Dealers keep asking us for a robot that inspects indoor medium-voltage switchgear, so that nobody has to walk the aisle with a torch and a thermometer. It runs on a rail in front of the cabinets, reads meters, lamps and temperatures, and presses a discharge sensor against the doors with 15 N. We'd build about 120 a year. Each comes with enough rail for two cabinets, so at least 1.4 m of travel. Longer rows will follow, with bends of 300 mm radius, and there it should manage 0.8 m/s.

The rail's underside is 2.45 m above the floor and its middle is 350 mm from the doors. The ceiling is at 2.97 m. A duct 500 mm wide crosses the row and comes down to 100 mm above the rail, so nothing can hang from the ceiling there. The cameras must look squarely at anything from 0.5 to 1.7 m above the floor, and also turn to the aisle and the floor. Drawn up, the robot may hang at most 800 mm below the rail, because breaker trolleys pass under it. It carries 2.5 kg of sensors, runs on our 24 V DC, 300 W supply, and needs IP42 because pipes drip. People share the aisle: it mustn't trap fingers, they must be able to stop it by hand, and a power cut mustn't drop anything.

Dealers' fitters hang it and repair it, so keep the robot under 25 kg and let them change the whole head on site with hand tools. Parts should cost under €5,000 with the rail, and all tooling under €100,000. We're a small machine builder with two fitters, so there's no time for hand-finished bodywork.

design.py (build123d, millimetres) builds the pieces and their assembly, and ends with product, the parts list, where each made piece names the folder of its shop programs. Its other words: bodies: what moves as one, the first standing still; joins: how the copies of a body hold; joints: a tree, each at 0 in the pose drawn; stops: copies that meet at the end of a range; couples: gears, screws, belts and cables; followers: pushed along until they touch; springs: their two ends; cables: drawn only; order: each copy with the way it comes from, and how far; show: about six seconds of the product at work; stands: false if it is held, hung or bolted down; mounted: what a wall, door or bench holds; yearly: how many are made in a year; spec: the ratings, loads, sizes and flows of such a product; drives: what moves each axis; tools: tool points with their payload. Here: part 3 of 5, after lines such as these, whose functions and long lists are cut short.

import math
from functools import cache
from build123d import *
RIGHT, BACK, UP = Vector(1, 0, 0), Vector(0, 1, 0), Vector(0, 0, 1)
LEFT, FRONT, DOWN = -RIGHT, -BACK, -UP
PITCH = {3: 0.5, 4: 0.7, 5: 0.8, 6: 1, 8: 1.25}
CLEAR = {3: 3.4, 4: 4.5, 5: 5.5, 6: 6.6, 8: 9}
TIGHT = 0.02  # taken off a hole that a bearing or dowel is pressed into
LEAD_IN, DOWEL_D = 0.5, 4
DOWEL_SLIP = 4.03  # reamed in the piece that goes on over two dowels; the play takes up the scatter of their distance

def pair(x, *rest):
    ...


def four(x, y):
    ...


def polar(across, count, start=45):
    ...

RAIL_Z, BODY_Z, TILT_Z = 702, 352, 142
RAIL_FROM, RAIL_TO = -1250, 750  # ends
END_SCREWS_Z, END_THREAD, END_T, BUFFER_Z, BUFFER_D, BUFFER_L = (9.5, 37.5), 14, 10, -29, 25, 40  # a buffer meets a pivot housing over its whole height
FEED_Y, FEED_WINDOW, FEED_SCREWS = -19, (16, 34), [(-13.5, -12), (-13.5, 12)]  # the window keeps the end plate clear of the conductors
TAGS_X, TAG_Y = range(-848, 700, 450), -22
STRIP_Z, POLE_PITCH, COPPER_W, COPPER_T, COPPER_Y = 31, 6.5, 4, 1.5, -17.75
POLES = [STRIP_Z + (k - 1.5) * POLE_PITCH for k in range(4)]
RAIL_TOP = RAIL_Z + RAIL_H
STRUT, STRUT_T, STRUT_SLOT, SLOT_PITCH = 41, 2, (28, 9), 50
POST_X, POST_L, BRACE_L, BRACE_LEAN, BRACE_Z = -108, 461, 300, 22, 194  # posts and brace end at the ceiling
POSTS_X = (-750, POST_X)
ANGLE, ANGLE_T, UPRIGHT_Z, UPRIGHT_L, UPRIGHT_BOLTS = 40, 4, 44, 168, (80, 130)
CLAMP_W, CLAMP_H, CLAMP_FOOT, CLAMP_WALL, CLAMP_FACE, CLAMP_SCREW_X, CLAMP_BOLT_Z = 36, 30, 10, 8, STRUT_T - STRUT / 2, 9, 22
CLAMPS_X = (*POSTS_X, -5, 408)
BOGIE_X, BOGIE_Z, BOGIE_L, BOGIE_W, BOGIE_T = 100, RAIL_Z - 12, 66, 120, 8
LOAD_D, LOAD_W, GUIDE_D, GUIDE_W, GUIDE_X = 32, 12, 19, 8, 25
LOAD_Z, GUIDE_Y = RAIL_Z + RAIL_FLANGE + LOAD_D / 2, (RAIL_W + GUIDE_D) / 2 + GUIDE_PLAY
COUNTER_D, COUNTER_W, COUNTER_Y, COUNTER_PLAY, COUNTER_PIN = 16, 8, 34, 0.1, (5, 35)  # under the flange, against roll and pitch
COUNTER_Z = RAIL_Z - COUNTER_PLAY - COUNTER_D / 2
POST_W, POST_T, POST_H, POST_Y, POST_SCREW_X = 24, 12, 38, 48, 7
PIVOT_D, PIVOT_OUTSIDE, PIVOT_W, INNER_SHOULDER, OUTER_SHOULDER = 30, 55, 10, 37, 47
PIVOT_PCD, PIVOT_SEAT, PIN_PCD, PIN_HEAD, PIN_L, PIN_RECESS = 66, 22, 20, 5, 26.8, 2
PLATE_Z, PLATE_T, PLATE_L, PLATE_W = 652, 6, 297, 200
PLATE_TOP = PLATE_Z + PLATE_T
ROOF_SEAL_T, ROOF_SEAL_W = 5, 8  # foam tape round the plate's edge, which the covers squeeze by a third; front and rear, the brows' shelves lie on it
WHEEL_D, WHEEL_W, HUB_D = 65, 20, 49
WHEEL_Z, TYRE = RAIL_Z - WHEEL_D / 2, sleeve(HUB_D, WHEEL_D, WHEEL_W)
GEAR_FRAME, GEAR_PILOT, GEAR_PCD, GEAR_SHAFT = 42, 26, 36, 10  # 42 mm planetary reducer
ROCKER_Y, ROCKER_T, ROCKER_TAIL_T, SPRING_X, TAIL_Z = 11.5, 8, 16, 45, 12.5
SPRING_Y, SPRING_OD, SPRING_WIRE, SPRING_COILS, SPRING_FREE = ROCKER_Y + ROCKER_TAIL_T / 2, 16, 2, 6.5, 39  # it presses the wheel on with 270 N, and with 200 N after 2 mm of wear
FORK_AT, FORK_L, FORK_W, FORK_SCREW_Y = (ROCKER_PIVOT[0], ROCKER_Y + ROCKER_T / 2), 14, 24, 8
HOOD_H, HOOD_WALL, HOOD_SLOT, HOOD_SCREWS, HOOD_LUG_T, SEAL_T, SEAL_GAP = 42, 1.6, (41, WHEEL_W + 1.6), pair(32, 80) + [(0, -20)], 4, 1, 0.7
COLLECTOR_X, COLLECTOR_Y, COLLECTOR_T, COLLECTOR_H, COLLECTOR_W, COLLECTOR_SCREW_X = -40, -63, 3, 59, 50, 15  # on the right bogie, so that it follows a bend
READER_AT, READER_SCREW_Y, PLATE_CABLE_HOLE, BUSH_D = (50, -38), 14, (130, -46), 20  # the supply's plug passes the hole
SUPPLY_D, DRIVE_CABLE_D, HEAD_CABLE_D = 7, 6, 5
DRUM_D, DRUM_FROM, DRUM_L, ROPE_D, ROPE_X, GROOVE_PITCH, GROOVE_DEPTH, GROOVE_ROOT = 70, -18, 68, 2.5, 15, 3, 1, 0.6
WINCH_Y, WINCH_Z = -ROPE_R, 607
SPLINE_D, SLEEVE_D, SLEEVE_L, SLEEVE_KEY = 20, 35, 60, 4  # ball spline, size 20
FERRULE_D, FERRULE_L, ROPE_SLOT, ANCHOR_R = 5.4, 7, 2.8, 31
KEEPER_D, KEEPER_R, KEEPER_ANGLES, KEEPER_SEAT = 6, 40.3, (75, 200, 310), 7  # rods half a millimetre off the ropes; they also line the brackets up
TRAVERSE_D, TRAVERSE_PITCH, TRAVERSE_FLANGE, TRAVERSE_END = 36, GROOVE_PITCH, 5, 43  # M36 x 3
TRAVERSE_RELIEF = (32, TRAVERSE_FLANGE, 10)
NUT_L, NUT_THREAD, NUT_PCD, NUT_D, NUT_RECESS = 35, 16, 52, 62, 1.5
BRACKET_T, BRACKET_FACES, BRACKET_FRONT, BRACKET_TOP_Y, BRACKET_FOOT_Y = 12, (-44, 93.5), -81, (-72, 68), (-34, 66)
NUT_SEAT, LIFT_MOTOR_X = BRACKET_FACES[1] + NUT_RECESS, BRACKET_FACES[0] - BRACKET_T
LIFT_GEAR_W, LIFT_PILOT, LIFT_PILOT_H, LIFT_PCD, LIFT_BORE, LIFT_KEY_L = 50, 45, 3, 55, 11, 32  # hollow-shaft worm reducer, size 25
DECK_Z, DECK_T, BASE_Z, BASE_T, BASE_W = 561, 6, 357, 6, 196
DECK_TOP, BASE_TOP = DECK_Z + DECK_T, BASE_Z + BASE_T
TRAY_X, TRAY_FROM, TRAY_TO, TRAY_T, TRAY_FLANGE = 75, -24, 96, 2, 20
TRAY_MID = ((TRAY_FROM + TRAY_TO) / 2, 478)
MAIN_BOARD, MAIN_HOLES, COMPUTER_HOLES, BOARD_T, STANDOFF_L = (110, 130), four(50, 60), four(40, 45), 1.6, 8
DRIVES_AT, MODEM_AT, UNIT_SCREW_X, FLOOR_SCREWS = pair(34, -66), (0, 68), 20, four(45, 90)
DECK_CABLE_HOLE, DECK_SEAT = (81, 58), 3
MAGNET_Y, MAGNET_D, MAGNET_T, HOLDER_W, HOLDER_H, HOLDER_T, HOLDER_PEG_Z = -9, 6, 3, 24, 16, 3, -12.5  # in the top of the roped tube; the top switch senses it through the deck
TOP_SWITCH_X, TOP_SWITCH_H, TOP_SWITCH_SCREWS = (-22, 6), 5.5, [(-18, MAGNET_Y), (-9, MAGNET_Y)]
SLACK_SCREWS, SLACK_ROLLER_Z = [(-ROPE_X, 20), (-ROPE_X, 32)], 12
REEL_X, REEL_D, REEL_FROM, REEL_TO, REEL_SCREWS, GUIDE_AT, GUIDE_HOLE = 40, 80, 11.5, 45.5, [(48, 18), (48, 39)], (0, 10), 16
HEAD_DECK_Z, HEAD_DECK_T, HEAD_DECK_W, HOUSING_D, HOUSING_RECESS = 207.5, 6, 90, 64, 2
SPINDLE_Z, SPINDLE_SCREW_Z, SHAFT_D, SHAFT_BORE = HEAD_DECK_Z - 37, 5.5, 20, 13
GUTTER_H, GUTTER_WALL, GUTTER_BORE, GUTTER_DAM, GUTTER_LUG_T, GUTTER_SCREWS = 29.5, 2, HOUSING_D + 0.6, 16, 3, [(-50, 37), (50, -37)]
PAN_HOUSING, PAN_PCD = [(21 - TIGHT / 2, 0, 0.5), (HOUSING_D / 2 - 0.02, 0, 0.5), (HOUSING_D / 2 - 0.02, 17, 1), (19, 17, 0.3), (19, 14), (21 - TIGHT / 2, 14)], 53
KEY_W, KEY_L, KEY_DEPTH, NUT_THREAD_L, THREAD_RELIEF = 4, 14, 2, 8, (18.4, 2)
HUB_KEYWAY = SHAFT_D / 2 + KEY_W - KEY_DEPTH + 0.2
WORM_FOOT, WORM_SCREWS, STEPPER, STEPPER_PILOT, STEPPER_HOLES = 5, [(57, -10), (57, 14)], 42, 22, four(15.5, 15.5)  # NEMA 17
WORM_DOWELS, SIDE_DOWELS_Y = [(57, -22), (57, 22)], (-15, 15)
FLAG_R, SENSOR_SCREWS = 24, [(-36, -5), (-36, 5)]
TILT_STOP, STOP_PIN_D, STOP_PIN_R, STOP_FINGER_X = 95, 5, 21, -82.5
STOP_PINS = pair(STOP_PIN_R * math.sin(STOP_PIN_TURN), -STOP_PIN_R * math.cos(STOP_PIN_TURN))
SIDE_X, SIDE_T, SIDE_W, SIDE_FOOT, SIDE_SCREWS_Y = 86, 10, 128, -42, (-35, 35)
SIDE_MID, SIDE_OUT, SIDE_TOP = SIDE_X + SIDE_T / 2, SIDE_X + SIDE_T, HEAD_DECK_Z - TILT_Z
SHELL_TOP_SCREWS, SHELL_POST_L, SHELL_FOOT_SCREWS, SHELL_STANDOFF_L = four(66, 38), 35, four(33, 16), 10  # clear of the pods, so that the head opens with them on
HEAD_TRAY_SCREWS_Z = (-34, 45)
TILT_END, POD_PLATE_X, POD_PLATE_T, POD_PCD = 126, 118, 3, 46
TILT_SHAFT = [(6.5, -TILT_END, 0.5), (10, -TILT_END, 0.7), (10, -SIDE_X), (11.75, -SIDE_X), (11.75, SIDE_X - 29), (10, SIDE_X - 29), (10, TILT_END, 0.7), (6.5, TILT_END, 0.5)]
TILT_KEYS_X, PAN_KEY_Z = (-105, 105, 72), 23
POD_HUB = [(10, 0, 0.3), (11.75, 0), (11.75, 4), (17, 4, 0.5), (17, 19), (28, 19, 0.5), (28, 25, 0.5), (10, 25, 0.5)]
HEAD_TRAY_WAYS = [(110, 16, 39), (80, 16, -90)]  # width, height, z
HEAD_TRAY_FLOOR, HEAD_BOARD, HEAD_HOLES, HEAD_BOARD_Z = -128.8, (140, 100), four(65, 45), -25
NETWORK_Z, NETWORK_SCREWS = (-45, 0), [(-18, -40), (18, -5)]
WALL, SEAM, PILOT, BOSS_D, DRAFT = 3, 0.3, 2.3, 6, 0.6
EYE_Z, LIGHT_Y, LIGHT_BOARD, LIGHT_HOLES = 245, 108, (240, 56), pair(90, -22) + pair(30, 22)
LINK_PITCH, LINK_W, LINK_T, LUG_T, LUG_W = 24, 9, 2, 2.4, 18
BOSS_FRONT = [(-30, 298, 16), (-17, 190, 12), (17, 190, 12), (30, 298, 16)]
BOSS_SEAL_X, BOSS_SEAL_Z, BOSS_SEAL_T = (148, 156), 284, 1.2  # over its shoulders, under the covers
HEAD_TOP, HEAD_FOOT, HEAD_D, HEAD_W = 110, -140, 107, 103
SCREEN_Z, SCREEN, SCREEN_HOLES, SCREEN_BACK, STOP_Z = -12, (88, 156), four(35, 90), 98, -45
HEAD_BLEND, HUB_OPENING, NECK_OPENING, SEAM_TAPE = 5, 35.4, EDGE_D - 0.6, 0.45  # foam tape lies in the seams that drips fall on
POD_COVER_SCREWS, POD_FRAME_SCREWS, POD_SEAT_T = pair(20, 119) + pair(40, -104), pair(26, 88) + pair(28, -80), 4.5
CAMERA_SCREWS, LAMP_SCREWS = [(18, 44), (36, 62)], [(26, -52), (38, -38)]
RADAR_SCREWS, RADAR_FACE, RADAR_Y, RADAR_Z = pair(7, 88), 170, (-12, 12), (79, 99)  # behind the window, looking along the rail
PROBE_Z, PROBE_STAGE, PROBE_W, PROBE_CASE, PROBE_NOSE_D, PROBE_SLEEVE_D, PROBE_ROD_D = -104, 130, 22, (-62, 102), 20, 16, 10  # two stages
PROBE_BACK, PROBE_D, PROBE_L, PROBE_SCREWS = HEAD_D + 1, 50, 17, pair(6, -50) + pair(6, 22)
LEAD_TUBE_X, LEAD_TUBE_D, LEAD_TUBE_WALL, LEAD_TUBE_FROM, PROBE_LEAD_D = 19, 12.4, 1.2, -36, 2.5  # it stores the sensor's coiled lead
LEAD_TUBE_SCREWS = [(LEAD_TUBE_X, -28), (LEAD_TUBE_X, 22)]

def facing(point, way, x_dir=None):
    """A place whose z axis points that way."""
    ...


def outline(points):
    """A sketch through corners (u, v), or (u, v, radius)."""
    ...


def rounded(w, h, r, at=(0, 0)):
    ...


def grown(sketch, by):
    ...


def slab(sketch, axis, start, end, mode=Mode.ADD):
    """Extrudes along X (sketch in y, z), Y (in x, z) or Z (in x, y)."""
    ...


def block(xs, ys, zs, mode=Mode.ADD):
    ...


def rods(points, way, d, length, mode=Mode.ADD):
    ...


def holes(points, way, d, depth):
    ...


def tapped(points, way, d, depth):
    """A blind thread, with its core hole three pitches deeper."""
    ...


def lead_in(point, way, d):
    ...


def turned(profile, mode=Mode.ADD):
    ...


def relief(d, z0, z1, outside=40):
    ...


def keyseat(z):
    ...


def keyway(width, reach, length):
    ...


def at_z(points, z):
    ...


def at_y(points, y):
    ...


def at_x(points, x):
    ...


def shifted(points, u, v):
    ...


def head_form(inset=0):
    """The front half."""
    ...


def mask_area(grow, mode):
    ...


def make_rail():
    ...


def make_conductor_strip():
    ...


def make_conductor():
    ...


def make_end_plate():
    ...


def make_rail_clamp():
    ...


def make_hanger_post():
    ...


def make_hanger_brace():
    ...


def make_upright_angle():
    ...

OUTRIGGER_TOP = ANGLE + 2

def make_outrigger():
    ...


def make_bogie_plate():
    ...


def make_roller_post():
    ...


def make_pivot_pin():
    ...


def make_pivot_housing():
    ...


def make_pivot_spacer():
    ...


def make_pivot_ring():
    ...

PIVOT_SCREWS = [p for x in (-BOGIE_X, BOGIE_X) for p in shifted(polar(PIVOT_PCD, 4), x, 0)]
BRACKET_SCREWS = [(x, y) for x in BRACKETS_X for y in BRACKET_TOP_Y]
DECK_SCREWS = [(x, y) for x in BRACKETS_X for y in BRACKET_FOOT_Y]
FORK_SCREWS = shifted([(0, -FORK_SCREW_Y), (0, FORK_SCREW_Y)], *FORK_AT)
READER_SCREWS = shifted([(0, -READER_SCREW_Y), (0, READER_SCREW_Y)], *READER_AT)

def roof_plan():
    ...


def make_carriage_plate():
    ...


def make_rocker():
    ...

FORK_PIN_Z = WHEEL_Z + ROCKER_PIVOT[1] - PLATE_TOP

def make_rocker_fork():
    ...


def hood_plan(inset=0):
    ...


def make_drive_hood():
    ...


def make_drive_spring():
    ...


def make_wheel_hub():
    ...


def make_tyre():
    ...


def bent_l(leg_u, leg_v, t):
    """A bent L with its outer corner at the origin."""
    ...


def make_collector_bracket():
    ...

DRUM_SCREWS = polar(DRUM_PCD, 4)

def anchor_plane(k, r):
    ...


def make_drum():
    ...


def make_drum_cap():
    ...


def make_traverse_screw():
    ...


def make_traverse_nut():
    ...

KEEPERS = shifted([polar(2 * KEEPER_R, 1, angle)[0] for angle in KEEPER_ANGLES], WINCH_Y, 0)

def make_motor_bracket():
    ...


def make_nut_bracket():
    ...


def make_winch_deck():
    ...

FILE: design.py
SIDE_SCREWS = [(x, y) for x in (-SIDE_MID, SIDE_MID) for y in SIDE_SCREWS_Y]
SIDE_DOWELS = [(x, y) for x in (-SIDE_MID, SIDE_MID) for y in SIDE_DOWELS_Y]


@cache
def make_head_deck():
    with BuildPart() as deck:
        slab(rounded(2 * SIDE_OUT, HEAD_DECK_W, 4), "Z", 0, HEAD_DECK_T)
        holes([(0, 0, 0)], UP, 38, HEAD_DECK_T)
        holes([(0, 0, HEAD_DECK_T)], DOWN, HOUSING_D, HOUSING_RECESS)
        holes(at_z(polar(PAN_PCD, 4) + SIDE_SCREWS, 0), UP, CLEAR[4], HEAD_DECK_T)
        holes([(-x, y, 0) for x, y in WORM_SCREWS + SHELL_TOP_SCREWS], UP, 4, HEAD_DECK_T)
        holes([(-x, y, 0) for x, y in WORM_DOWELS + SIDE_DOWELS], UP, DOWEL_D - TIGHT, HEAD_DECK_T)
        holes([(-x, y, 0) for x, y in SENSOR_SCREWS] + at_z(GUTTER_SCREWS, 0), UP, 3, HEAD_DECK_T)
        slab(rounded(26, 60, 6, (63, 0)), "Z", 0, HEAD_DECK_T, Mode.SUBTRACT)
    return deck.part


@cache
def make_head_side():
    """Its inner face lies on x = 0."""
    with BuildPart() as side:
        slab(rounded(SIDE_W, SIDE_TOP - SIDE_FOOT, 4, (0, (SIDE_TOP + SIDE_FOOT) / 2)), "X", 0, SIDE_T)
        slab(rounded(92, 24, 8, (0, 38)), "X", 0, SIDE_T, Mode.SUBTRACT)
        holes([(0, 0, 0)], RIGHT, 32 - TIGHT, 7)
        holes([(0, 0, 0)], RIGHT, 28, SIDE_T)
        lead_in((0, 0, 0), RIGHT, 32 - TIGHT)
        holes([(0, y, -z) for y, z in WORM_SCREWS], RIGHT, 4, SIDE_T)
        holes([(0, y, -z) for y, z in WORM_DOWELS], RIGHT, DOWEL_D - TIGHT, SIDE_T)
        holes(at_x(STOP_PINS, 0), RIGHT, STOP_PIN_D - TIGHT, SIDE_T)
        holes([(SIDE_T / 2, y, SIDE_TOP) for y in SIDE_DOWELS_Y], DOWN, DOWEL_SLIP, 6)
        holes(at_x(SENSOR_SCREWS, 0), RIGHT, 3, SIDE_T)
        tapped([(SIDE_T / 2, y, SIDE_TOP) for y in SIDE_SCREWS_Y], DOWN, 4, 8)
        for way in (BACK, FRONT):
            tapped([Vector(SIDE_T / 2, 0, z) - way * SIDE_W / 2 for z in HEAD_TRAY_SCREWS_Z], way, 4, 10)
    return side.part


def cable_window():
    """The pods' cables enter the tilt shaft here."""
    return rounded(11, 40, 5.499)


@cache
def make_tilt_shaft():
    with BuildPart() as shaft:
        turned(TILT_SHAFT)
        for side in (-1, 1):
            relief(THREAD_RELIEF[0], *sorted((side * POD_PLATE_X, side * (POD_PLATE_X - THREAD_RELIEF[1]))))
        for z in TILT_KEYS_X:
            keyseat(z)
        slab(cable_window(), "X", -SHAFT_D, 0, Mode.SUBTRACT)
        holes([(0, 0, STOP_FINGER_X)], BACK, STOP_PIN_D - TIGHT, SHAFT_D)
    return shaft.part


@cache
def make_pod_hub():
    with BuildPart() as hub:
        turned(POD_HUB)
        keyway(KEY_W, HUB_KEYWAY, POD_HUB[-1][1])
        holes(at_z(polar(POD_PCD, 4), 19), UP, 4, 6)
    return hub.part


@cache
def make_pod_plate():
    with BuildPart() as plate:
        slab(outline([(-41, -88, 6), (41, -88, 6), (48, 0, 100), (37, 96, 6), (-37, 96, 6), (-48, 0, 100)]), "X", 0, POD_PLATE_T)
        holes([(0, 0, 0)], RIGHT, 35, POD_PLATE_T)
        holes(at_x(polar(POD_PCD, 4), 0), RIGHT, CLEAR[4], POD_PLATE_T)
        holes(at_x(POD_FRAME_SCREWS + CAMERA_SCREWS + LAMP_SCREWS + RADAR_SCREWS, 0), RIGHT, CLEAR[3], POD_PLATE_T)
    return plate.part


HEAD_TRAY_HOLES = [(x, z) for x in (-SIDE_MID, SIDE_MID) for z in HEAD_TRAY_SCREWS_Z]
HEAD_TRAY_Y, DOWN_SENSOR_SCREWS = -SIDE_W / 2 - TRAY_T, pair(20, 0)


@cache
def make_head_tray():
    with BuildPart() as sheet:
        slab(Pos(HEAD_TRAY_Y, HEAD_TRAY_FLOOR) * bent_l(94, 184, TRAY_T), "X", -SIDE_OUT, SIDE_OUT)
        for side in (-1, 1):
            slab(outline([(side * 100, -45), (side * 74, -75, 10), (side * 74, -100, 10), (side * 44, -112, 6), (side * 44, -140), (side * 100, -140)]), "Y", -100, 100, Mode.SUBTRACT)
        holes(at_y(HEAD_TRAY_HOLES, HEAD_TRAY_Y), BACK, CLEAR[4], TRAY_T)
        holes(at_y(shifted(HEAD_HOLES, 0, HEAD_BOARD_Z), HEAD_TRAY_Y), BACK, 4.2, TRAY_T)
        for w, h, z in HEAD_TRAY_WAYS:
            slab(rounded(w, h, 6, (0, z)), "Y", -100, 0, Mode.SUBTRACT)
        holes(at_y(NETWORK_SCREWS, HEAD_TRAY_Y), BACK, CLEAR[3], TRAY_T)
        holes(at_z(DOWN_SENSOR_SCREWS + PROBE_SCREWS + LEAD_TUBE_SCREWS, HEAD_TRAY_FLOOR), UP, CLEAR[3], TRAY_T)
        holes([(0, 0, HEAD_TRAY_FLOOR)], UP, 10, TRAY_T)
        holes(at_z(SHELL_FOOT_SCREWS, HEAD_TRAY_FLOOR), UP, 7.1, TRAY_T)
    return sheet.part


@cache
def make_lead_tube():
    """About the tilt axis."""
    back = Vector(LEAD_TUBE_X, LEAD_TUBE_FROM, PROBE_Z)
    with BuildPart() as tube:
        rods([back], BACK, LEAD_TUBE_D, HEAD_D - LEAD_TUBE_FROM)
        rods(at_z(LEAD_TUBE_SCREWS, HEAD_TRAY_FLOOR + TRAY_T), UP, 8, PROBE_Z - HEAD_TRAY_FLOOR - TRAY_T)
        holes(at_z(LEAD_TUBE_SCREWS, HEAD_TRAY_FLOOR + TRAY_T), UP, PILOT, 10)
        holes([back + BACK * 3], BACK, LEAD_TUBE_D - 2 * LEAD_TUBE_WALL, HEAD_D - LEAD_TUBE_FROM)
        holes([back], BACK, PROBE_LEAD_D + 0.1, 3)
        lead_in((LEAD_TUBE_X, HEAD_D, PROBE_Z), FRONT, LEAD_TUBE_D - 2 * LEAD_TUBE_WALL)
    return tube.part


# ---------------------------------------------------------------- circuit boards

def bare_board(size, screws):
    with BuildPart() as board:
        slab(rounded(*size, 2), "Z", 0, BOARD_T)
        holes(at_z(screws, 0), UP, 3.2, BOARD_T)
    return board.part


@cache
def make_main_board():
    return bare_board(MAIN_BOARD, MAIN_HOLES)


@cache
def make_head_board():
    return bare_board(HEAD_BOARD, HEAD_HOLES)


@cache
def make_light_board():
    return bare_board(LIGHT_BOARD, LIGHT_HOLES)


# ---------------------------------------------------------------- standard parts

@cache
def ring(bore, outside, length, z=0):
    with BuildPart() as part:
        rods([(0, 0, z)], UP, outside, length)
        if bore:
            holes([(0, 0, z)], UP, bore, length)
    return part.part


@cache
def stepped(*steps):
    """A round part from steps (diameter, from z, to z)."""
    with BuildPart() as part:
        for d, z0, z1 in steps:
            rods([(0, 0, z0)], UP, abs(d), z1 - z0, Mode.ADD if d > 0 else Mode.SUBTRACT)
    return part.part


@cache
def screw(name):
    kind, size = name.split()
    d, length = map(float, size.lstrip("M").split("x"))
    head, high = {"ISO4762": (1.5 * d + 1, d), "ISO7380": (1.9 * d, 0.55 * d), "TAPPING": (1.9 * d, 0.83 * d), "ISO4017": (13, 5.3)}.get(kind, (d, 0))
    with BuildPart() as part:
        if kind == "ISO10642":
            turned([(0, -length), (d / 2, -length, 0.1 * d), (d / 2, -0.62 * d), (1.12 * d, 0), (0, 0)])
        elif kind == "TAPPING":
            turned([(0, -length), (0.1 * d, -length), (d / 2, 0.8 * d - length), (d / 2, 0), (head / 2, 0), (head / 2, high, 0.9), (0, high)])
        elif kind == "ISO7380":
            turned([(0, -length), (d / 2, -length, 0.1 * d), (d / 2, 0), (head / 2, 0), (head / 2, 0.15 * high), (0.75 * d, 0.65 * high), (0.4 * d, high), (0, high)])
        else:
            turned([(0, -length), (d / 2, -length, 0.1 * d), (d / 2, 0), (0, 0)])
        if kind == "ISO4762":
            turned([(0, 0), (head / 2, 0), (head / 2, high, 0.1 * d), (0, high)])
        if kind == "ISO4017":
            slab(hexagon(head), "Z", 0, high)
        else:
            slab(hexagon(0.8 * d if kind == "ISO4762" else 0.55 * d), "Z", high - 0.45 * d, high, Mode.SUBTRACT)
    return part.part


def hexagon(flats):
    return outline(polar(flats / math.cos(math.pi / 6), 6, 0))


@cache
def nut(d, flats, high):
    with BuildPart() as part:
        slab(hexagon(flats), "Z", 0, high)
        holes([(0, 0, 0)], UP, d, high)
    return part.part


@cache
def shell_post():
    with BuildPart() as part:
        slab(hexagon(7), "Z", 0, SHELL_POST_L)
        rods([(0, 0, 0)], DOWN, 4, HEAD_DECK_T)
        holes([(0, 0, SHELL_POST_L)], DOWN, 4, 9)
    return part.part


@cache
def locknut():  # KM4, M20 x 1
    with BuildPart() as part:
        add(ring(SHAFT_D, 32, 6))
        with PolarLocations(16, 4):
            Box(4, 4, 20, mode=Mode.SUBTRACT)
    return part.part


@cache
def key(length=KEY_L, seat=SHAFT_D / 2 - KEY_DEPTH):  # DIN 6885 A
    with BuildPart() as part:
        slab(rounded(KEY_W, length, KEY_W / 2 - 0.001), "X", seat, seat + KEY_W)
    return part.part


@cache
def case(xs, ys, zs, r=2, threads=(), studs=()):
    """A bought unit's housing, with tapped holes (point, way, d, depth) and round features (point, way, d, length)."""
    with BuildPart() as part:
        slab(rounded(xs[1] - xs[0], ys[1] - ys[0], r, (sum(xs) / 2, sum(ys) / 2)), "Z", *zs)
        for point, way, d, length in studs:
            rods([point], Vector(way), abs(d), length, Mode.ADD if d > 0 else Mode.SUBTRACT)
        for point, way, d, depth in threads:
            holes([point], Vector(way), d, depth)
    return part.part


def ports(points, way, d, depth):
    return tuple((tuple(p), tuple(way), d, depth) for p in points)


GEAR_PORTS = ports(at_z(polar(GEAR_PCD, 4), 0), DOWN, 3, 8)


@cache
def travel_motor():
    """Its output face lies on z = 0."""
    with BuildPart() as motor:
        slab(rounded(GEAR_FRAME, GEAR_FRAME, 4), "Z", -69, 0)
        rods([(0, 0, 0)], UP, GEAR_PILOT, 2)
        slab(rounded(GEAR_FRAME, GEAR_FRAME, 4, (0, -48)), "Y", -55, -GEAR_FRAME / 2)
        slab(rounded(40, 40, 5, (0, -48)), "Y", -150, -55)
        slab(rounded(38, 38, 8, (0, -48)), "Y", -172, -150)
        holes([(0, 0, 2)], DOWN, 15.1, 20)
        holes([p[0] for p in GEAR_PORTS], DOWN, 3, 8)
    return motor.part


LIFT_PORTS, LIFT_WORM = ports(at_z(polar(LIFT_PCD, 4), 0), DOWN, 4, 10), (-25, -LIFT_GEAR_W / 2)
LIFT_SHAFT_END, LIFT_KEY_X, LIFT_KEY_SEAT = LIFT_MOTOR_X - LIFT_GEAR_W + 1, LIFT_MOTOR_X - LIFT_GEAR_W / 2, LIFT_BORE / 2 - 2.5


@cache
def lift_motor():
    """Its flange lies on z = 0, about the hollow output shaft."""
    with BuildPart() as motor:
        slab(outline([(-48, -35, 6), (33, -35, 12), (33, 35, 12), (-48, 35, 6)]), "Z", -LIFT_GEAR_W, 0)
        rods([(0, 0, 0)], UP, LIFT_PILOT, LIFT_PILOT_H)
        slab(rounded(40, 40, 5, LIFT_WORM), "Y", -123, -35)
        slab(rounded(38, 38, 8, LIFT_WORM), "Y", -143, -123)
        holes([(0, 0, LIFT_PILOT_H)], DOWN, SPLINE_D + 0.1, 2 * LIFT_GEAR_W)
        holes([p[0] for p in LIFT_PORTS], DOWN, 4, 10)
    return motor.part


@cache
def hollow_shaft():
    with BuildPart() as shaft:
        add(ring(LIFT_BORE, SPLINE_D, LIFT_GEAR_W + LIFT_PILOT_H, -LIFT_GEAR_W))
        block((0, LIFT_KEY_SEAT + KEY_W + 0.3), (-KEY_W / 2, KEY_W / 2), (-LIFT_GEAR_W, LIFT_PILOT_H), Mode.SUBTRACT)
    return shaft.part


@cache
def gear_shaft(shoulder, end):
    with BuildPart() as shaft:
        rods([(0, 0, -17.9)], UP, 15, shoulder + 17.9)
        rods([(0, 0, shoulder)], UP, GEAR_SHAFT, end - shoulder)
        block((0, GEAR_SHAFT / 2 + 1.2), (-1.5, 1.5), (shoulder + 1, end - 1))  # its key
        holes([(0, 0, end)], DOWN, 4, 12)
    return shaft.part


@cache
def spline_shaft():
    shoulder = LIFT_MOTOR_X + LIFT_PILOT_H
    with BuildPart() as shaft:
        add(stepped((LIFT_BORE, LIFT_SHAFT_END, shoulder), (SPLINE_D, shoulder, NUT_SEAT), (15, NUT_SEAT, NUT_SEAT + 9)))
        holes([(side * SPLINE_D / 2, 0, shoulder) for side in (-1, 1)], UP, 4, NUT_SEAT - shoulder)  # ball tracks
        add(Pos(0, 0, LIFT_KEY_X) * key(LIFT_KEY_L, LIFT_KEY_SEAT), mode=Mode.SUBTRACT)
        holes([(0, 0, LIFT_SHAFT_END)], UP, 4, 10)
    return shaft.part


@cache
def spline_sleeve():
    with BuildPart() as sleeve:
        add(ring(SPLINE_D + 0.1, SLEEVE_D, SLEEVE_L))
        rods([(side * (SPLINE_D / 2 + 0.01), 0, 0) for side in (-1, 1)], UP, 3.9, SLEEVE_L)
        block((SLEEVE_D / 2 - 1, SLEEVE_D / 2 + 1.8), (-SLEEVE_KEY / 2, SLEEVE_KEY / 2), (15, 45))
    return sleeve.part

REEL_PORTS, SLACK_PORTS = ports(at_z(REEL_SCREWS, 0), UP, 4, 7), ports(at_z(SLACK_SCREWS, 0), UP, 3, 7)
REEL_OUTLET, REEL_HUB_TO = (3, 17, 22), 78


@cache
def cable_reel():
    axis = (REEL_X, REEL_FROM, REEL_D / 2)
    with BuildPart() as reel:
        rods([axis], BACK, REEL_D, REEL_TO - REEL_FROM)
        rods([axis], BACK, 24, REEL_HUB_TO - REEL_FROM)
        block((REEL_X - 14, REEL_X + 14), (REEL_FROM, REEL_TO), (0, 12))
        rods([REEL_OUTLET], UP, 10, 14)
        holes([p[0] for p in REEL_PORTS], UP, 4, 7)
    return reel.part


@cache
def slack_switch():
    """On z = 0. Its lever holds a roller against the left rope, and drops in when that goes slack."""
    y = ROPE_D / 2 + 3.5
    with BuildPart() as switch:
        add(case((-ROPE_X - 5, -ROPE_X + 5), (14, 38), (0, 18), 1, SLACK_PORTS))
        block((-ROPE_X - 4, -ROPE_X + 4), (y, 14), (SLACK_ROLLER_Z - 1, SLACK_ROLLER_Z + 1))
        rods([(-ROPE_X - 3, y, SLACK_ROLLER_Z)], RIGHT, 7, 6)
    return switch.part


@cache
def hood_seal():
    with BuildPart() as seal:
        slab(hood_plan(), "Z", 0, SEAL_T)
        slab(hood_plan(HOOD_WALL), "Z", 0, SEAL_T, Mode.SUBTRACT)
    return seal.part


@cache
def roof_seal():
    low, high = (PLATE_T - ROOF_SEAL_W) / 2, (PLATE_T + ROOF_SEAL_W) / 2
    with BuildPart() as seal:
        slab(grown(roof_plan(), ROOF_SEAL_T), "Z", low, high)
        slab(roof_plan(), "Z", low, high, Mode.SUBTRACT)
    return seal.part


@cache
def boss_seal():
    with BuildPart() as seal:
        slab(grown(outline(BOSS_FRONT), BOSS_SEAL_T), "X", *BOSS_SEAL_X)
        slab(outline(BOSS_FRONT), "X", *BOSS_SEAL_X, Mode.SUBTRACT)
        block(BOSS_SEAL_X, (-50, 50), (0, BOSS_SEAL_Z), Mode.SUBTRACT)
    return seal.part


@cache
def mask_seal():
    with BuildPart() as seal:
        add(head_form())
        add(head_form(WALL), mode=Mode.SUBTRACT)
        mask_area(SEAM_TAPE, Mode.INTERSECT)
        mask_area(0, Mode.SUBTRACT)
    return seal.part


@cache
def shell_seal():
    """On the edge of a head shell, from the neck to the tilt shaft."""
    neck, hub = NECK_OPENING / 2, HUB_OPENING / 2
    with BuildPart() as seal:
        slab(outline([(neck, HEAD_TOP), (neck, HEAD_TOP - WALL), (HEAD_W - WALL, HEAD_TOP - WALL, HEAD_BLEND - WALL), (HEAD_W - WALL, hub), (HEAD_W, hub), (HEAD_W, HEAD_TOP, HEAD_BLEND)]),
             "Y", -SEAM / 2, SEAM_TAPE - SEAM / 2)
    return seal.part


COUPLING_SEATS = [(3, 41), (2.5, 50)]


@cache
def coupling():
    with BuildPart() as part:
        add(stepped((16, 36, 54), (-6, 36, 45), (-5, 45, 54)))
        holes([(0, 0, z) for r, z in COUPLING_SEATS], RIGHT, 3, 8)
    return part.part


COLLECTOR_PORTS = ports(pair(COLLECTOR_SCREW_X, COLLECTOR_Y, 0), BACK, 4, 10)


@cache
def collector():
    with BuildPart() as part:
        add(case((-COLLECTOR_W / 2, COLLECTOR_W / 2), (COLLECTOR_Y, -46), (-13, 13), 2, COLLECTOR_PORTS))
        for pole in POLES:
            z = pole - STRIP_Z
            block((-5, 5), (-47, -27), (z - 2.2, z + 2.2))
            block((-14, 14), (-28, COPPER_Y - COPPER_T / 2), (z - 1, z + 1))
    return part.part


@cache
def feed_socket():
    w, h = FEED_WINDOW
    with BuildPart() as part:
        slab(rounded(w - 0.4, h - 0.4, 2), "Z", 0, END_T + 18)
        slab(rounded(w + 12, h + 4, 3, (-4, 0)), "Z", END_T, END_T + 3)
        slab(rounded(w - 4, h - 4, 1), "Z", END_T + 8, END_T + 18, Mode.SUBTRACT)
        holes(at_z(FEED_SCREWS, END_T), UP, CLEAR[3], 3)
    return part.part


def cable_bush(d, depth):
    return stepped((d, -depth, 0), (d + 3, 0, 1.5), (4.5 - d, -depth, 1.5))


GROMMET_WAYS = {SUPPLY_D: (1.5, -2.5), 3: (-2.5, 4)}  # a hole for each cable


@cache
def roof_grommet():
    with BuildPart() as part:
        add(stepped((BUSH_D, -PLATE_T, 0), (BUSH_D + 3, 0, 1.5)))
        for d, at in GROMMET_WAYS.items():
            holes([(*at, 1.5)], DOWN, d, PLATE_T + 1.5)
    return part.part


def edging(opening, axis, start, end):
    """A soft lining, 1 thick, for an opening that cables pass."""
    with BuildPart() as part:
        slab(opening, axis, start, end)
        slab(grown(opening, -1), axis, start, end, Mode.SUBTRACT)
    return part.part


@cache
def home_sensor():
    """In the worm drive's frame; the flag passes through its slot."""
    with BuildPart() as part:
        block((-FLAG_R - 6, -FLAG_R + 6), (-3, 3), (0, 14))
        block((-FLAG_R - 2.5, -FLAG_R + 2.5), (-3, 3), (7, 14), Mode.SUBTRACT)
        block((-41, -FLAG_R - 5), (-9, 9), (0, 3))
        holes(at_z(SENSOR_SCREWS, 0), UP, 3.2, 3)
    return part.part


@cache
def screen():
    w, h = SCREEN
    with BuildPart() as part:
        slab(rounded(w - 0.4, h - 0.4, 1), "Y", -HEAD_D, WALL - HEAD_D)
        slab(rounded(w + 10, h + 10, 2), "Y", WALL - HEAD_D, -SCREEN_BACK)
        slab(rounded(w - 6, h + 36, 4), "Y", -SCREEN_BACK, 1 - SCREEN_BACK)
        holes(at_y(SCREEN_HOLES, -SCREEN_BACK), BACK, 3.2, 1)
    return part.part


@cache
def obstacle_sensor():
    with BuildPart() as part:
        slab(rounded(22, 34, 6), "Z", -16, 0)
        holes([(0, -8, 0), (0, 8, 0)], DOWN, 12, 1)
    return part.part


PROBE_PORTS = ports(at_z(PROBE_SCREWS, HEAD_TRAY_FLOOR + TRAY_T), UP, 3, 8)


@cache
def probe_actuator():
    """About the tilt axis; its motor lies beside the screws, and its nose rests in the rear mask."""
    half, back = PROBE_W / 2, PROBE_CASE[0]
    with BuildPart() as part:
        slab(rounded(PROBE_W, PROBE_W, 2, (0, PROBE_Z)), "Y", *PROBE_CASE)
        slab(rounded(2 * PROBE_W, PROBE_W, 2, (-half, PROBE_Z)), "Y", back, back + 60)
        rods([(0, PROBE_CASE[1], PROBE_Z)], BACK, PROBE_NOSE_D, HEAD_D - PROBE_CASE[1])
        for y in {y for x, y in PROBE_SCREWS}:
            block((2 - half, half - 2), (y - 5, y + 5), (HEAD_TRAY_FLOOR + TRAY_T, PROBE_Z))
        holes([p[0] for p in PROBE_PORTS], UP, 3, 8)
        holes([(0, back + 7, PROBE_Z)], BACK, PROBE_SLEEVE_D + 0.1, 200)
    return part.part


# ---------------------------------------------------------------- the pieces, their places and what each moves with

PIECES, LAYOUT = {}, {}
ALU, SHEET, PROFILE, STEEL, ZINC_STEEL, BRONZE, NYLON, MOULDED, ACETAL = "aluminium 6061-T6", "aluminium 5052-H32", "aluminium 6063-T6", "steel C45", "galvanised steel DX51D", "phosphor bronze", "PA12", "ABS V0", "acetal (POM)"
BLACK, SILVER, PEWTER, BLUE, ANODISED = "#101014 paint", "#a9a9b2 paint", "#77766c paint", "#2f7dff plastic", "aluminium"
TURN = Rot(0, 0, 180)


def made(name, make, body, places, material, finish, **facts):
    PIECES[name] = {"folder": name.lower().replace(" ", "_"), "material": material, "finish": finish, **facts}
    LAYOUT[name] = (make, places, [body] * len(places) if isinstance(body, str) else body)


def bought(name, what, make, body, places, **facts):
    PIECES[name] = {"bought": what, **facts}
    LAYOUT[name] = (make, places, [body] * len(places) if isinstance(body, str) else body)


def screws(name, what, body, points, way, frames=(Location(),), **facts):
    """Screws whose heads bear at these points, driven that way, once in each frame."""
    places = [frame * facing(p, -way) for frame in frames for p in points]
    bodies = body if isinstance(body, str) else [b for b in body for p in points]
    bought(name, what, lambda: screw(what), bodies, places, **facts)


def bearings(name, size, bore, outside, width, inner_body, outer_body, places, grams=(), **facts):
    race = bore + 0.32 * (outside - bore)
    inner, outer = [{**facts, "grams": each_ring} for each_ring in grams] or (facts, facts)
    bought(f"{name} inner", size, lambda: ring(bore, race, width), inner_body, places, **inner)
    bought(f"{name} outer", size, lambda: ring(race + 0.4, outside, width), outer_body, places, **outer)


def threads(holes_or_studs, male=False, pitch=None):
    return [{"male": male, "d": d, "pitch": pitch or PITCH[d], "from": list(p), "to": list(Vector(p) + Vector(way) * depth)} for p, way, d, depth in holes_or_studs]


def along(start, d, length, male, pitch=None):
    return threads(ports([(0, 0, start)], UP, d, length), male, pitch)


def link_screws(ends):
    return [(x, LINK_T - y, z) for x, z, y in ends]


def spots(points):
    return [Pos(*p) for p in points]


# Rail and hanger
RAIL = Pos(0, 0, RAIL_Z)
ENDS = [RAIL * Plane((x, 0, 0), x_dir=BACK, z_dir=RIGHT).location for x in (RAIL_FROM - END_T, RAIL_TO)]
END_FACES = [(RAIL_FROM, RIGHT), (RAIL_TO, LEFT)]
CLAMPS = spots((x, 0, RAIL_TOP) for x in CLAMPS_X)
UPRIGHT_X = POST_X - STRUT / 2 - ANGLE_T
BRACE = Pos(UPRIGHT_X, 0, RAIL_TOP + BRACE_Z) * Rot(BRACE_LEAN, 0, 0) * Rot(0, 0, 90) * Pos(0, STRUT / 2, -STRUT / 2)
made("Rail", make_rail, "rail", [RAIL], PROFILE, ANODISED)
made("Conductor strip", make_conductor_strip, "rail", [RAIL], "PVC", "#a82a22 plastic")
made("Conductor", make_conductor, "rail", spots((0, COPPER_Y, RAIL_Z + z) for z in POLES), "copper", "copper")
made("End plate", make_end_plate, "rail", ENDS, ALU, ANODISED)
bought("End screw", "ISO4762 M5x20", lambda: screw("ISO4762 M5x20"), "rail", [facing(Vector(x, 0, RAIL_Z + z) - way * END_T, -way) for x, way in END_FACES for z in END_SCREWS_Z])
bought("Buffer", "rubber buffer 25 x 40, M6 stud", lambda: stepped((BUFFER_D, 0, BUFFER_L), (6, -END_T, 0)), "rail", [facing((x, 0, RAIL_Z + BUFFER_Z), way) for x, way in END_FACES],
       material="rubber", finish="black rubber", grams=32, threads=along(-END_T, 6, END_T, True))
FEEDS = [facing((x, FEED_Y, RAIL_Z + STRIP_Z), -way) for x, way in END_FACES]
bought("Feed socket", "end feed socket for conductor rail, 4 poles, 20 A, sprung contacts", feed_socket, "rail", FEEDS, material="PA6", finish="black plastic", grams=25)
screws("Feed screw", "ISO4762 M3x10", "rail", at_z(FEED_SCREWS, END_T + 3), DOWN, FEEDS)
bought("Position tag", "RFID tag for metal, 12 x 3 x 2", lambda: case((-6, 6), (-1.45, 1.45), (0.1, 2), 0.3), "rail", spots((x, TAG_Y, RAIL_Z) for x in TAGS_X), material="glass", finish="grey plastic", grams=0.3)
CLAMP_PORTS = ports(pair(CLAMP_SCREW_X, 0, -4), DOWN, 6, 6.5)
bought("Slot nut", "slot nut 36 x 20, two M6", lambda: case((-18, 18), (-10, 10), (-10.5, -4), 2, CLAMP_PORTS), "rail", CLAMPS, material="mild steel S235", finish="zinc steel", grams=34, threads=threads(CLAMP_PORTS))
made("Rail clamp", make_rail_clamp, "rail", CLAMPS, ALU, BLACK)
screws("Clamp screw", "ISO4762 M6x20", "rail", pair(CLAMP_SCREW_X, 0, CLAMP_FOOT), DOWN, CLAMPS)
made("Hanger post", make_hanger_post, "rail", spots((x, 0, RAIL_TOP) for x in POSTS_X), ZINC_STEEL, "zinc steel")
made("Outrigger", make_outrigger, "rail", [Pos(0, -STRUT / 2, RAIL_TOP + OUTRIGGER_TOP) * Rot(180, 0, 0)], "mild steel S235", "zinc steel")
made("Upright angle", make_upright_angle, "rail", [Pos(UPRIGHT_X, -STRUT / 2 - ANGLE_T, RAIL_TOP + UPRIGHT_Z)], "mild steel S235", "zinc steel")
made("Hanger brace", make_hanger_brace, "rail", [BRACE], ZINC_STEEL, "zinc steel")
screws("Clamp bolt", "ISO4762 M6x16", "rail", [(x + dx, CLAMP_FACE - (STRUT_T + ANGLE_T) * (x in POSTS_X), RAIL_TOP + CLAMP_BOLT_Z) for x in CLAMPS_X for dx in (-CLAMP_SCREW_X, CLAMP_SCREW_X)], BACK)
HANGER_BOLTS = [(Vector(POST_X, -STRUT / 2 - ANGLE_T, RAIL_TOP + z), BACK, ANGLE_T + STRUT_T) for z in UPRIGHT_BOLTS] + [(Vector(UPRIGHT_X - STRUT_T, 0, RAIL_TOP + BRACE_Z), RIGHT, ANGLE_T + 2 * STRUT_T)]
bought("Hanger bolt", "ISO4017 M8x16", lambda: screw("ISO4017 M8x16"), "rail", [facing(p, -way) for p, way, grip in HANGER_BOLTS])
bought("Hanger nut", "ISO4032 M8", lambda: nut(8, 13, 6.8), "rail", [facing(p + way * grip, way) for p, way, grip in HANGER_BOLTS])

# Bogies
BOGIES, BOGIE_BODIES = spots(pair(BOGIE_X, 0, BOGIE_Z)), ["left bogie", "right bogie"]
BOGIE_TOP = BOGIE_Z + BOGIE_T
twice = lambda names, count=2: [name for name in names for k in range(count)]
LOADS = [(Vector(x, side * (POST_Y - POST_T / 2), LOAD_Z), FRONT * side) for x in (-BOGIE_X, BOGIE_X) for side in (-1, 1)]
GUIDES = [Vector(x + dx, y, BOGIE_TOP) for x in (-BOGIE_X, BOGIE_X) for dx, y in four(GUIDE_X, GUIDE_Y)]
LOAD_ROLLER, GUIDE_ROLLER = "stud roller 32 x 12, polyurethane tyre, sealed bearings, M8", "stud roller 19 x 8, polyurethane tyre, sealed bearing, M6"
made("Bogie plate", make_bogie_plate, BOGIE_BODIES, BOGIES, ALU, BLACK)
made("Roller post", make_roller_post, twice(BOGIE_BODIES), [b * Pos(0, y, BOGIE_T) for b in BOGIES for y in (-POST_Y, POST_Y)], ALU, BLACK)
bought("Post screw", "ISO4762 M5x20", lambda: screw("ISO4762 M5x20"), twice(BOGIE_BODIES, 4),
       [b * facing((x, y, -COLLECTOR_T if b is BOGIES[1] and y < 0 else 0), DOWN) for b in BOGIES for x, y in four(POST_SCREW_X, POST_Y)])
bought("Load roller stud", LOAD_ROLLER, lambda: stepped((8, -POST_T, 0), (14, 0, 3.9), (10, 0, 17), (14, 16.1, 17)), twice(BOGIE_BODIES), [facing(p, way) for p, way in LOADS],
       material=STEEL, finish="steel", grams=18, threads=along(-POST_T, 8, POST_T, True))
bought("Load roller", LOAD_ROLLER, lambda: ring(10.1, LOAD_D, LOAD_W, 4), [f"load roller {k + 1}" for k in range(4)], [facing(p, way) for p, way in LOADS], material=STEEL, finish="black plastic", grams=30)
bought("Guide roller stud", GUIDE_ROLLER, lambda: stepped((6, -BOGIE_T, 0), (10, 0, 2.9), (7, 0, 12), (10, 11.1, 12)), twice(BOGIE_BODIES, 4), spots(GUIDES),
       material=STEEL, finish="steel", grams=7, threads=along(-BOGIE_T, 6, BOGIE_T, True))
bought("Guide roller", GUIDE_ROLLER, lambda: ring(7.1, GUIDE_D, GUIDE_W, 3), [f"guide roller {k + 1}" for k in range(8)], spots(GUIDES), material=STEEL, finish="black plastic", grams=9)
COUNTERS = [(Vector(x, side * COUNTER_Y, COUNTER_Z), BACK * side) for x in (-BOGIE_X, BOGIE_X) for side in (-1, 1)]
COUNTER_ROLLER = "roller 16 x 8, polyurethane tyre, sealed bearings, bore 5"
bought("Counter roller sleeve", COUNTER_ROLLER, lambda: ring(COUNTER_PIN[0], 8, COUNTER_W + 0.9, -COUNTER_W / 2 - 0.45), twice(BOGIE_BODIES), [facing(p, way) for p, way in COUNTERS], material=STEEL, finish="steel", grams=2)
bought("Counter roller", COUNTER_ROLLER, lambda: ring(8.1, COUNTER_D, COUNTER_W, -COUNTER_W / 2), [f"counter roller {k + 1}" for k in range(4)], [facing(p, way) for p, way in COUNTERS],
       material=STEEL, finish="black plastic", grams=5)
bought("Counter pin", "ISO2338 5x35", lambda: ring(0, *COUNTER_PIN), twice(BOGIE_BODIES), [facing(p + way * (BOGIE_W / 2 - COUNTER_Y), -way) for p, way in COUNTERS])
PIVOT_Z = PLATE_TOP + PIVOT_SEAT - PIVOT_W
made("Pivot pin", make_pivot_pin, BOGIE_BODIES, spots(pair(BOGIE_X, 0, PIVOT_Z - PIN_HEAD)), STEEL, "steel")
made("Pivot spacer", make_pivot_spacer, BOGIE_BODIES, spots(pair(BOGIE_X, 0, PIVOT_Z + PIVOT_W)), ALU, ANODISED)
bearings("Pivot bearing", "crossed roller bearing RB3010UU, 30 x 55 x 10", PIVOT_D, PIVOT_OUTSIDE, PIVOT_W, BOGIE_BODIES, "carriage", spots(pair(BOGIE_X, 0, PIVOT_Z)),
         material="bearing steel 100Cr6", finish="steel", grams=(32, 88))
screws("Pin screw", "ISO10642 M5x16", BOGIE_BODIES, at_z(polar(PIN_PCD, 4), BOGIE_T), DOWN, BOGIES)
made("Pivot ring", make_pivot_ring, "carriage", spots(pair(BOGIE_X, 0, PLATE_TOP)), ALU, ANODISED)
made("Pivot housing", make_pivot_housing, "carriage", spots(pair(BOGIE_X, 0, PLATE_TOP)), ALU, ANODISED)
screws("Pivot screw", "ISO10642 M5x16", "carriage", at_z(PIVOT_SCREWS, PLATE_Z), UP)

# Carriage plate and travel drive
GEAR_FACE_Y = ROCKER_Y + ROCKER_T
TRAVEL_MOTOR = Plane((0, GEAR_FACE_Y, WHEEL_Z), x_dir=RIGHT, z_dir=FRONT).location
WHEEL = Plane((0, WHEEL_W / 2, WHEEL_Z), x_dir=RIGHT, z_dir=FRONT).location
FORK_PIN = Vector(*FORK_AT, PLATE_TOP + FORK_PIN_Z)
TRAVEL_UNIT = "servo gearmotor 24 V 100 W 3000 rpm with brake and encoder, right-angle planetary 10:1"
LIFT_UNIT = "servo gearmotor 24 V 100 W 3000 rpm with brake and encoder, self-locking worm reducer 60:1, output 10 N m at 50 rpm, hollow shaft 11"
made("Carriage plate", make_carriage_plate, "carriage", [Pos(0, 0, PLATE_Z)], ALU, BLACK)
made("Rocker fork", make_rocker_fork, "carriage", [Pos(*FORK_AT, PLATE_TOP)], ALU, ANODISED)
screws("Fork screw", "ISO10642 M4x16", "carriage", at_z(FORK_SCREWS, PLATE_Z), UP)
bought("Rocker pin", "ISO2338 8x24", lambda: ring(0, 8, FORK_W), "carriage", [facing(FORK_PIN + FRONT * FORK_W / 2, BACK)])
made("Rocker", make_rocker, "rocker", [Pos(0, ROCKER_Y, WHEEL_Z)], ALU, ANODISED)
bought("Rocker bush", "plain bush 8 x 10 x 8, PTFE lined", lambda: ring(8.05, 10, ROCKER_T), "rocker", [facing(FORK_PIN + FRONT * ROCKER_T / 2, BACK)], material=BRONZE, finish="bronze", grams=2)
bought("Travel motor", TRAVEL_UNIT, travel_motor, "rocker", [TRAVEL_MOTOR], material=ALU, finish="black paint", grams=1150, threads=threads(GEAR_PORTS))
bought("Travel motor shaft", TRAVEL_UNIT, lambda: gear_shaft(GEAR_FACE_Y - WHEEL_W / 2, 26), "drive wheel", [TRAVEL_MOTOR], material=STEEL, finish="steel", grams=50, threads=threads(ports([(0, 0, 26)], DOWN, 4, 12)))
screws("Travel motor screw", "ISO4762 M3x10", "rocker", at_z(polar(GEAR_PCD, 4), ROCKER_T - 3), DOWN, [TRAVEL_MOTOR])
made("Wheel hub", make_wheel_hub, "drive wheel", [WHEEL], ALU, ANODISED)
made("Tyre", make_tyre, "drive wheel", [WHEEL], "TPU", "#c9781e plastic")
bought("Wheel washer", "mudguard washer 4.3 x 16 x 1.5", lambda: ring(4.3, 16, 1.5), "drive wheel", [WHEEL * Pos(0, 0, 17)], material=STEEL, finish="zinc steel", grams=2)
screws("Wheel screw", "ISO7380 M4x12", "drive wheel", [(0, 0, 18.5)], DOWN, [WHEEL])
made("Drive spring", make_drive_spring, "carriage", [Pos(SPRING_X, SPRING_Y, PLATE_TOP)], "spring steel", "steel")
bought("Spring guide", "shoulder screw 6 x 35, M5 x 9.5", lambda: stepped((5, -9.5, 0), (6, 0, 35), (10, 35, 39.5)), "carriage", [Pos(SPRING_X, SPRING_Y, PLATE_TOP)],
       material=STEEL, finish="blackened steel", grams=11, threads=along(-9.5, 5, 9.5, True))
bought("Spring sleeve", "nylon spacer 6.2 x 11 x 18", lambda: ring(6.2, 11, 18), "carriage", [Pos(SPRING_X, SPRING_Y, PLATE_TOP)], material="PA6", finish="white plastic", grams=1.3)
made("Drive hood", make_drive_hood, "carriage", [Pos(0, 0, PLATE_TOP)], NYLON, "black plastic")
bought("Hood seal", "closed-cell EPDM foam tape 1.6 x 1, self-adhesive", hood_seal, "carriage", [Pos(0, 0, PLATE_TOP)], material="foam", finish="black rubber", grams=0.3)
screws("Hood screw", "ISO7380 M3x10", "carriage", at_z(HOOD_SCREWS, PLATE_TOP + HOOD_LUG_T), DOWN)
FOAM = {"material": "foam", "finish": "black rubber"}
bought("Roof seal", "closed-cell EPDM foam tape 8 x 5, self-adhesive", roof_seal, "carriage", [Pos(0, 0, PLATE_Z)], grams=6, **FOAM)
bought("Roof grommet", "split sealing grommet for a 20 mm hole, cables 7 and 3", roof_grommet, "carriage", [Pos(*PLATE_CABLE_HOLE, PLATE_TOP)], material="rubber EPDM", finish="black rubber", grams=3)
made("Collector bracket", make_collector_bracket, "right bogie", [BOGIES[1] * Pos(0, COLLECTOR_Y - COLLECTOR_T, -COLLECTOR_T)], SHEET, BLACK)
COLLECTOR = Pos(BOGIE_X + COLLECTOR_X, 0, RAIL_Z + STRIP_Z)
bought("Collector", "current collector, 4 poles, 20 A, sprung and swivelling copper-graphite brushes", collector, "right bogie", [COLLECTOR], material="PA6", finish="black plastic", grams=90, threads=threads(COLLECTOR_PORTS))
screws("Collector screw", "ISO4762 M4x10", "right bogie", pair(COLLECTOR_SCREW_X, COLLECTOR_Y - COLLECTOR_T, 0), BACK, [COLLECTOR])
bought("Tag reader", "RFID reader UHF, short range, 24 V 1 W, RS-485", lambda: case((-14, 14), (-20, 20), (0, 14), 3, studs=ports([(0, y, 0) for y in (-READER_SCREW_Y, READER_SCREW_Y)], UP, -3.4, 14)),
       "carriage", [Pos(*READER_AT, PLATE_TOP)], material="ABS", finish="black plastic", grams=40)
screws("Reader screw", "ISO4762 M3x20", "carriage", at_z(READER_SCREWS, PLATE_TOP + 14), DOWN)

# Winch
on_winch = lambda x, way=RIGHT: facing((x, WINCH_Y, WINCH_Z), way)
DRUM_TO = DRUM_FROM + DRUM_L
LIFT_MOTOR = on_winch(LIFT_MOTOR_X)
SPLINE = "ball spline size 20, shaft with ends ground 11 h6 and 15 k5"
ANCHOR_PLANES = [on_winch(DRUM_FROM) * anchor_plane(k, ANCHOR_R).location for k in (0, 1)]
made("Motor bracket", make_motor_bracket, "carriage", [Pos(BRACKET_FACES[0], 0, WINCH_Z)], ALU, ANODISED)
made("Nut bracket", make_nut_bracket, "carriage", [Pos(BRACKET_FACES[1], 0, WINCH_Z)], ALU, ANODISED)
screws("Bracket screw", "ISO4762 M5x16", "carriage", at_z(BRACKET_SCREWS, PLATE_TOP), DOWN)
bearings("Winch bearing", "BEARING 6002", 15, 32, 9, "winch shaft", "carriage", [on_winch(NUT_SEAT)])
bought("Spline shaft", SPLINE, spline_shaft, "winch shaft", [on_winch(0)], material="bearing steel 100Cr6", finish="steel", grams=390, threads=along(LIFT_SHAFT_END, 4, 10, False))
bought("Spline sleeve", SPLINE, spline_sleeve, "drum", [on_winch(DRUM_FROM + 4)], material="bearing steel 100Cr6", finish="steel", grams=220)
made("Drum", make_drum, "drum", [on_winch(DRUM_FROM)], ALU, ANODISED)
FERRULE = "swaged stop sleeve for 2.5 mm rope"
bought("Drum ferrule", FERRULE, lambda: ring(ROPE_D, FERRULE_D, FERRULE_L, -FERRULE_L / 2), "drum", [anchor * Rot(0, 90, 0) for anchor in ANCHOR_PLANES], material="copper", finish="copper", grams=1)
bought("Rope keeper", "ground stainless shaft 6 h6 x 150", lambda: ring(0, KEEPER_D - 0.01, 150, -75), "carriage", [facing((sum(BRACKET_FACES) / 2, y, WINCH_Z + z), RIGHT) for y, z in KEEPERS],
       material="stainless steel 304", finish="steel", grams=33)
made("Drum cap", make_drum_cap, "drum", [on_winch(DRUM_FROM, LEFT)], ALU, ANODISED)
screws("Cap screw", "ISO10642 M3x10", "drum", at_z(DRUM_SCREWS, 3), DOWN, [on_winch(DRUM_FROM, LEFT)])
made("Traverse screw", make_traverse_screw, "drum", [on_winch(DRUM_TO)], STEEL, "steel", threads=along(TRAVERSE_RELIEF[2], TRAVERSE_D, TRAVERSE_END - TRAVERSE_RELIEF[2], True, TRAVERSE_PITCH))
screws("Traverse bolt", "ISO4762 M3x12", "drum", at_z(DRUM_SCREWS, TRAVERSE_FLANGE), DOWN, [on_winch(DRUM_TO)])
made("Traverse nut", make_traverse_nut, "carriage", [on_winch(NUT_SEAT, LEFT)], BRONZE, "bronze", threads=along(NUT_L - NUT_THREAD, TRAVERSE_D, NUT_THREAD, False, TRAVERSE_PITCH))
screws("Nut screw", "ISO4762 M4x16", "carriage", at_z(polar(NUT_PCD, 4), BRACKET_T), DOWN, [on_winch(BRACKET_FACES[1])])
bought("Lift motor", LIFT_UNIT, lift_motor, "carriage", [LIFT_MOTOR], material=ALU, finish="black paint", grams=1250, threads=threads(LIFT_PORTS))
bought("Lift motor shaft", LIFT_UNIT, hollow_shaft, "winch shaft", [LIFT_MOTOR], material=STEEL, finish="steel", grams=85)
screws("Lift motor screw", "ISO10642 M4x20", "carriage", at_z(polar(LIFT_PCD, 4), BRACKET_T), DOWN, [LIFT_MOTOR])
bought("Winch key", "parallel key DIN 6885 A 4 x 4 x 32", lambda: key(LIFT_KEY_L, LIFT_KEY_SEAT), "winch shaft", [on_winch(LIFT_KEY_X)], material=STEEL, finish="steel", grams=4)
bought("Winch washer", "mudguard washer 4.3 x 16 x 1.5", lambda: ring(4.3, 16, 1.5), "winch shaft", [LIFT_MOTOR * facing((0, 0, -LIFT_GEAR_W), DOWN)], material=STEEL, finish="zinc steel", grams=2)
screws("Winch screw", "ISO4762 M4x10", "winch shaft", [(0, 0, -LIFT_GEAR_W - 1.5)], UP, [LIFT_MOTOR])

# Frame and electronics
MAIN = Plane((TRAY_X - TRAY_T + STANDOFF_L, *TRAY_MID), x_dir=BACK, z_dir=RIGHT).location
UNIT_PORTS, COMPUTER_PORTS = ports(pair(UNIT_SCREW_X, 0, 0), UP, 4, 8), ports(at_x(COMPUTER_HOLES, 0), LEFT, 4, 8)
made("Winch deck", make_winch_deck, "carriage", [Pos(0, 0, DECK_Z)], ALU, ANODISED)
screws("Deck screw", "ISO4762 M4x16", "carriage", at_z(DECK_SCREWS, DECK_Z), UP)
TOP_PORTS = ports(at_z(TOP_SWITCH_SCREWS, 0), UP, 3, TOP_SWITCH_H)
bought("Top switch", "flat magnetic proximity switch 28 x 8 x 5.5, 10-30 V", lambda: case(TOP_SWITCH_X, (MAGNET_Y - 4, MAGNET_Y + 4), (0, TOP_SWITCH_H), 1, TOP_PORTS), "carriage", [Pos(0, 0, DECK_TOP)],
       material="zinc", finish="steel", grams=8, threads=threads(TOP_PORTS))
screws("Top switch screw", "ISO10642 M3x8", "carriage", at_z(TOP_SWITCH_SCREWS, DECK_Z + DECK_SEAT), UP)
bought("Slack switch", "roller lever limit switch, 24 V", slack_switch, "carriage", [Pos(0, 0, DECK_TOP)], material="PA6", finish="black plastic", grams=12, threads=threads(SLACK_PORTS))
screws("Slack switch screw", "ISO10642 M3x8", "carriage", at_z(SLACK_SCREWS, DECK_Z + DECK_SEAT), UP)
bought("Cable reel", "spring cable reel with slip ring, 2 m of 5 mm cable, 12 ways, 2 A, Ethernet rated", cable_reel, "carriage", [Pos(0, 0, DECK_TOP)], material="PA6", finish="grey plastic", grams=260, threads=threads(REEL_PORTS))
screws("Reel screw", "ISO4762 M4x12", "carriage", at_z(REEL_SCREWS, DECK_Z), UP)
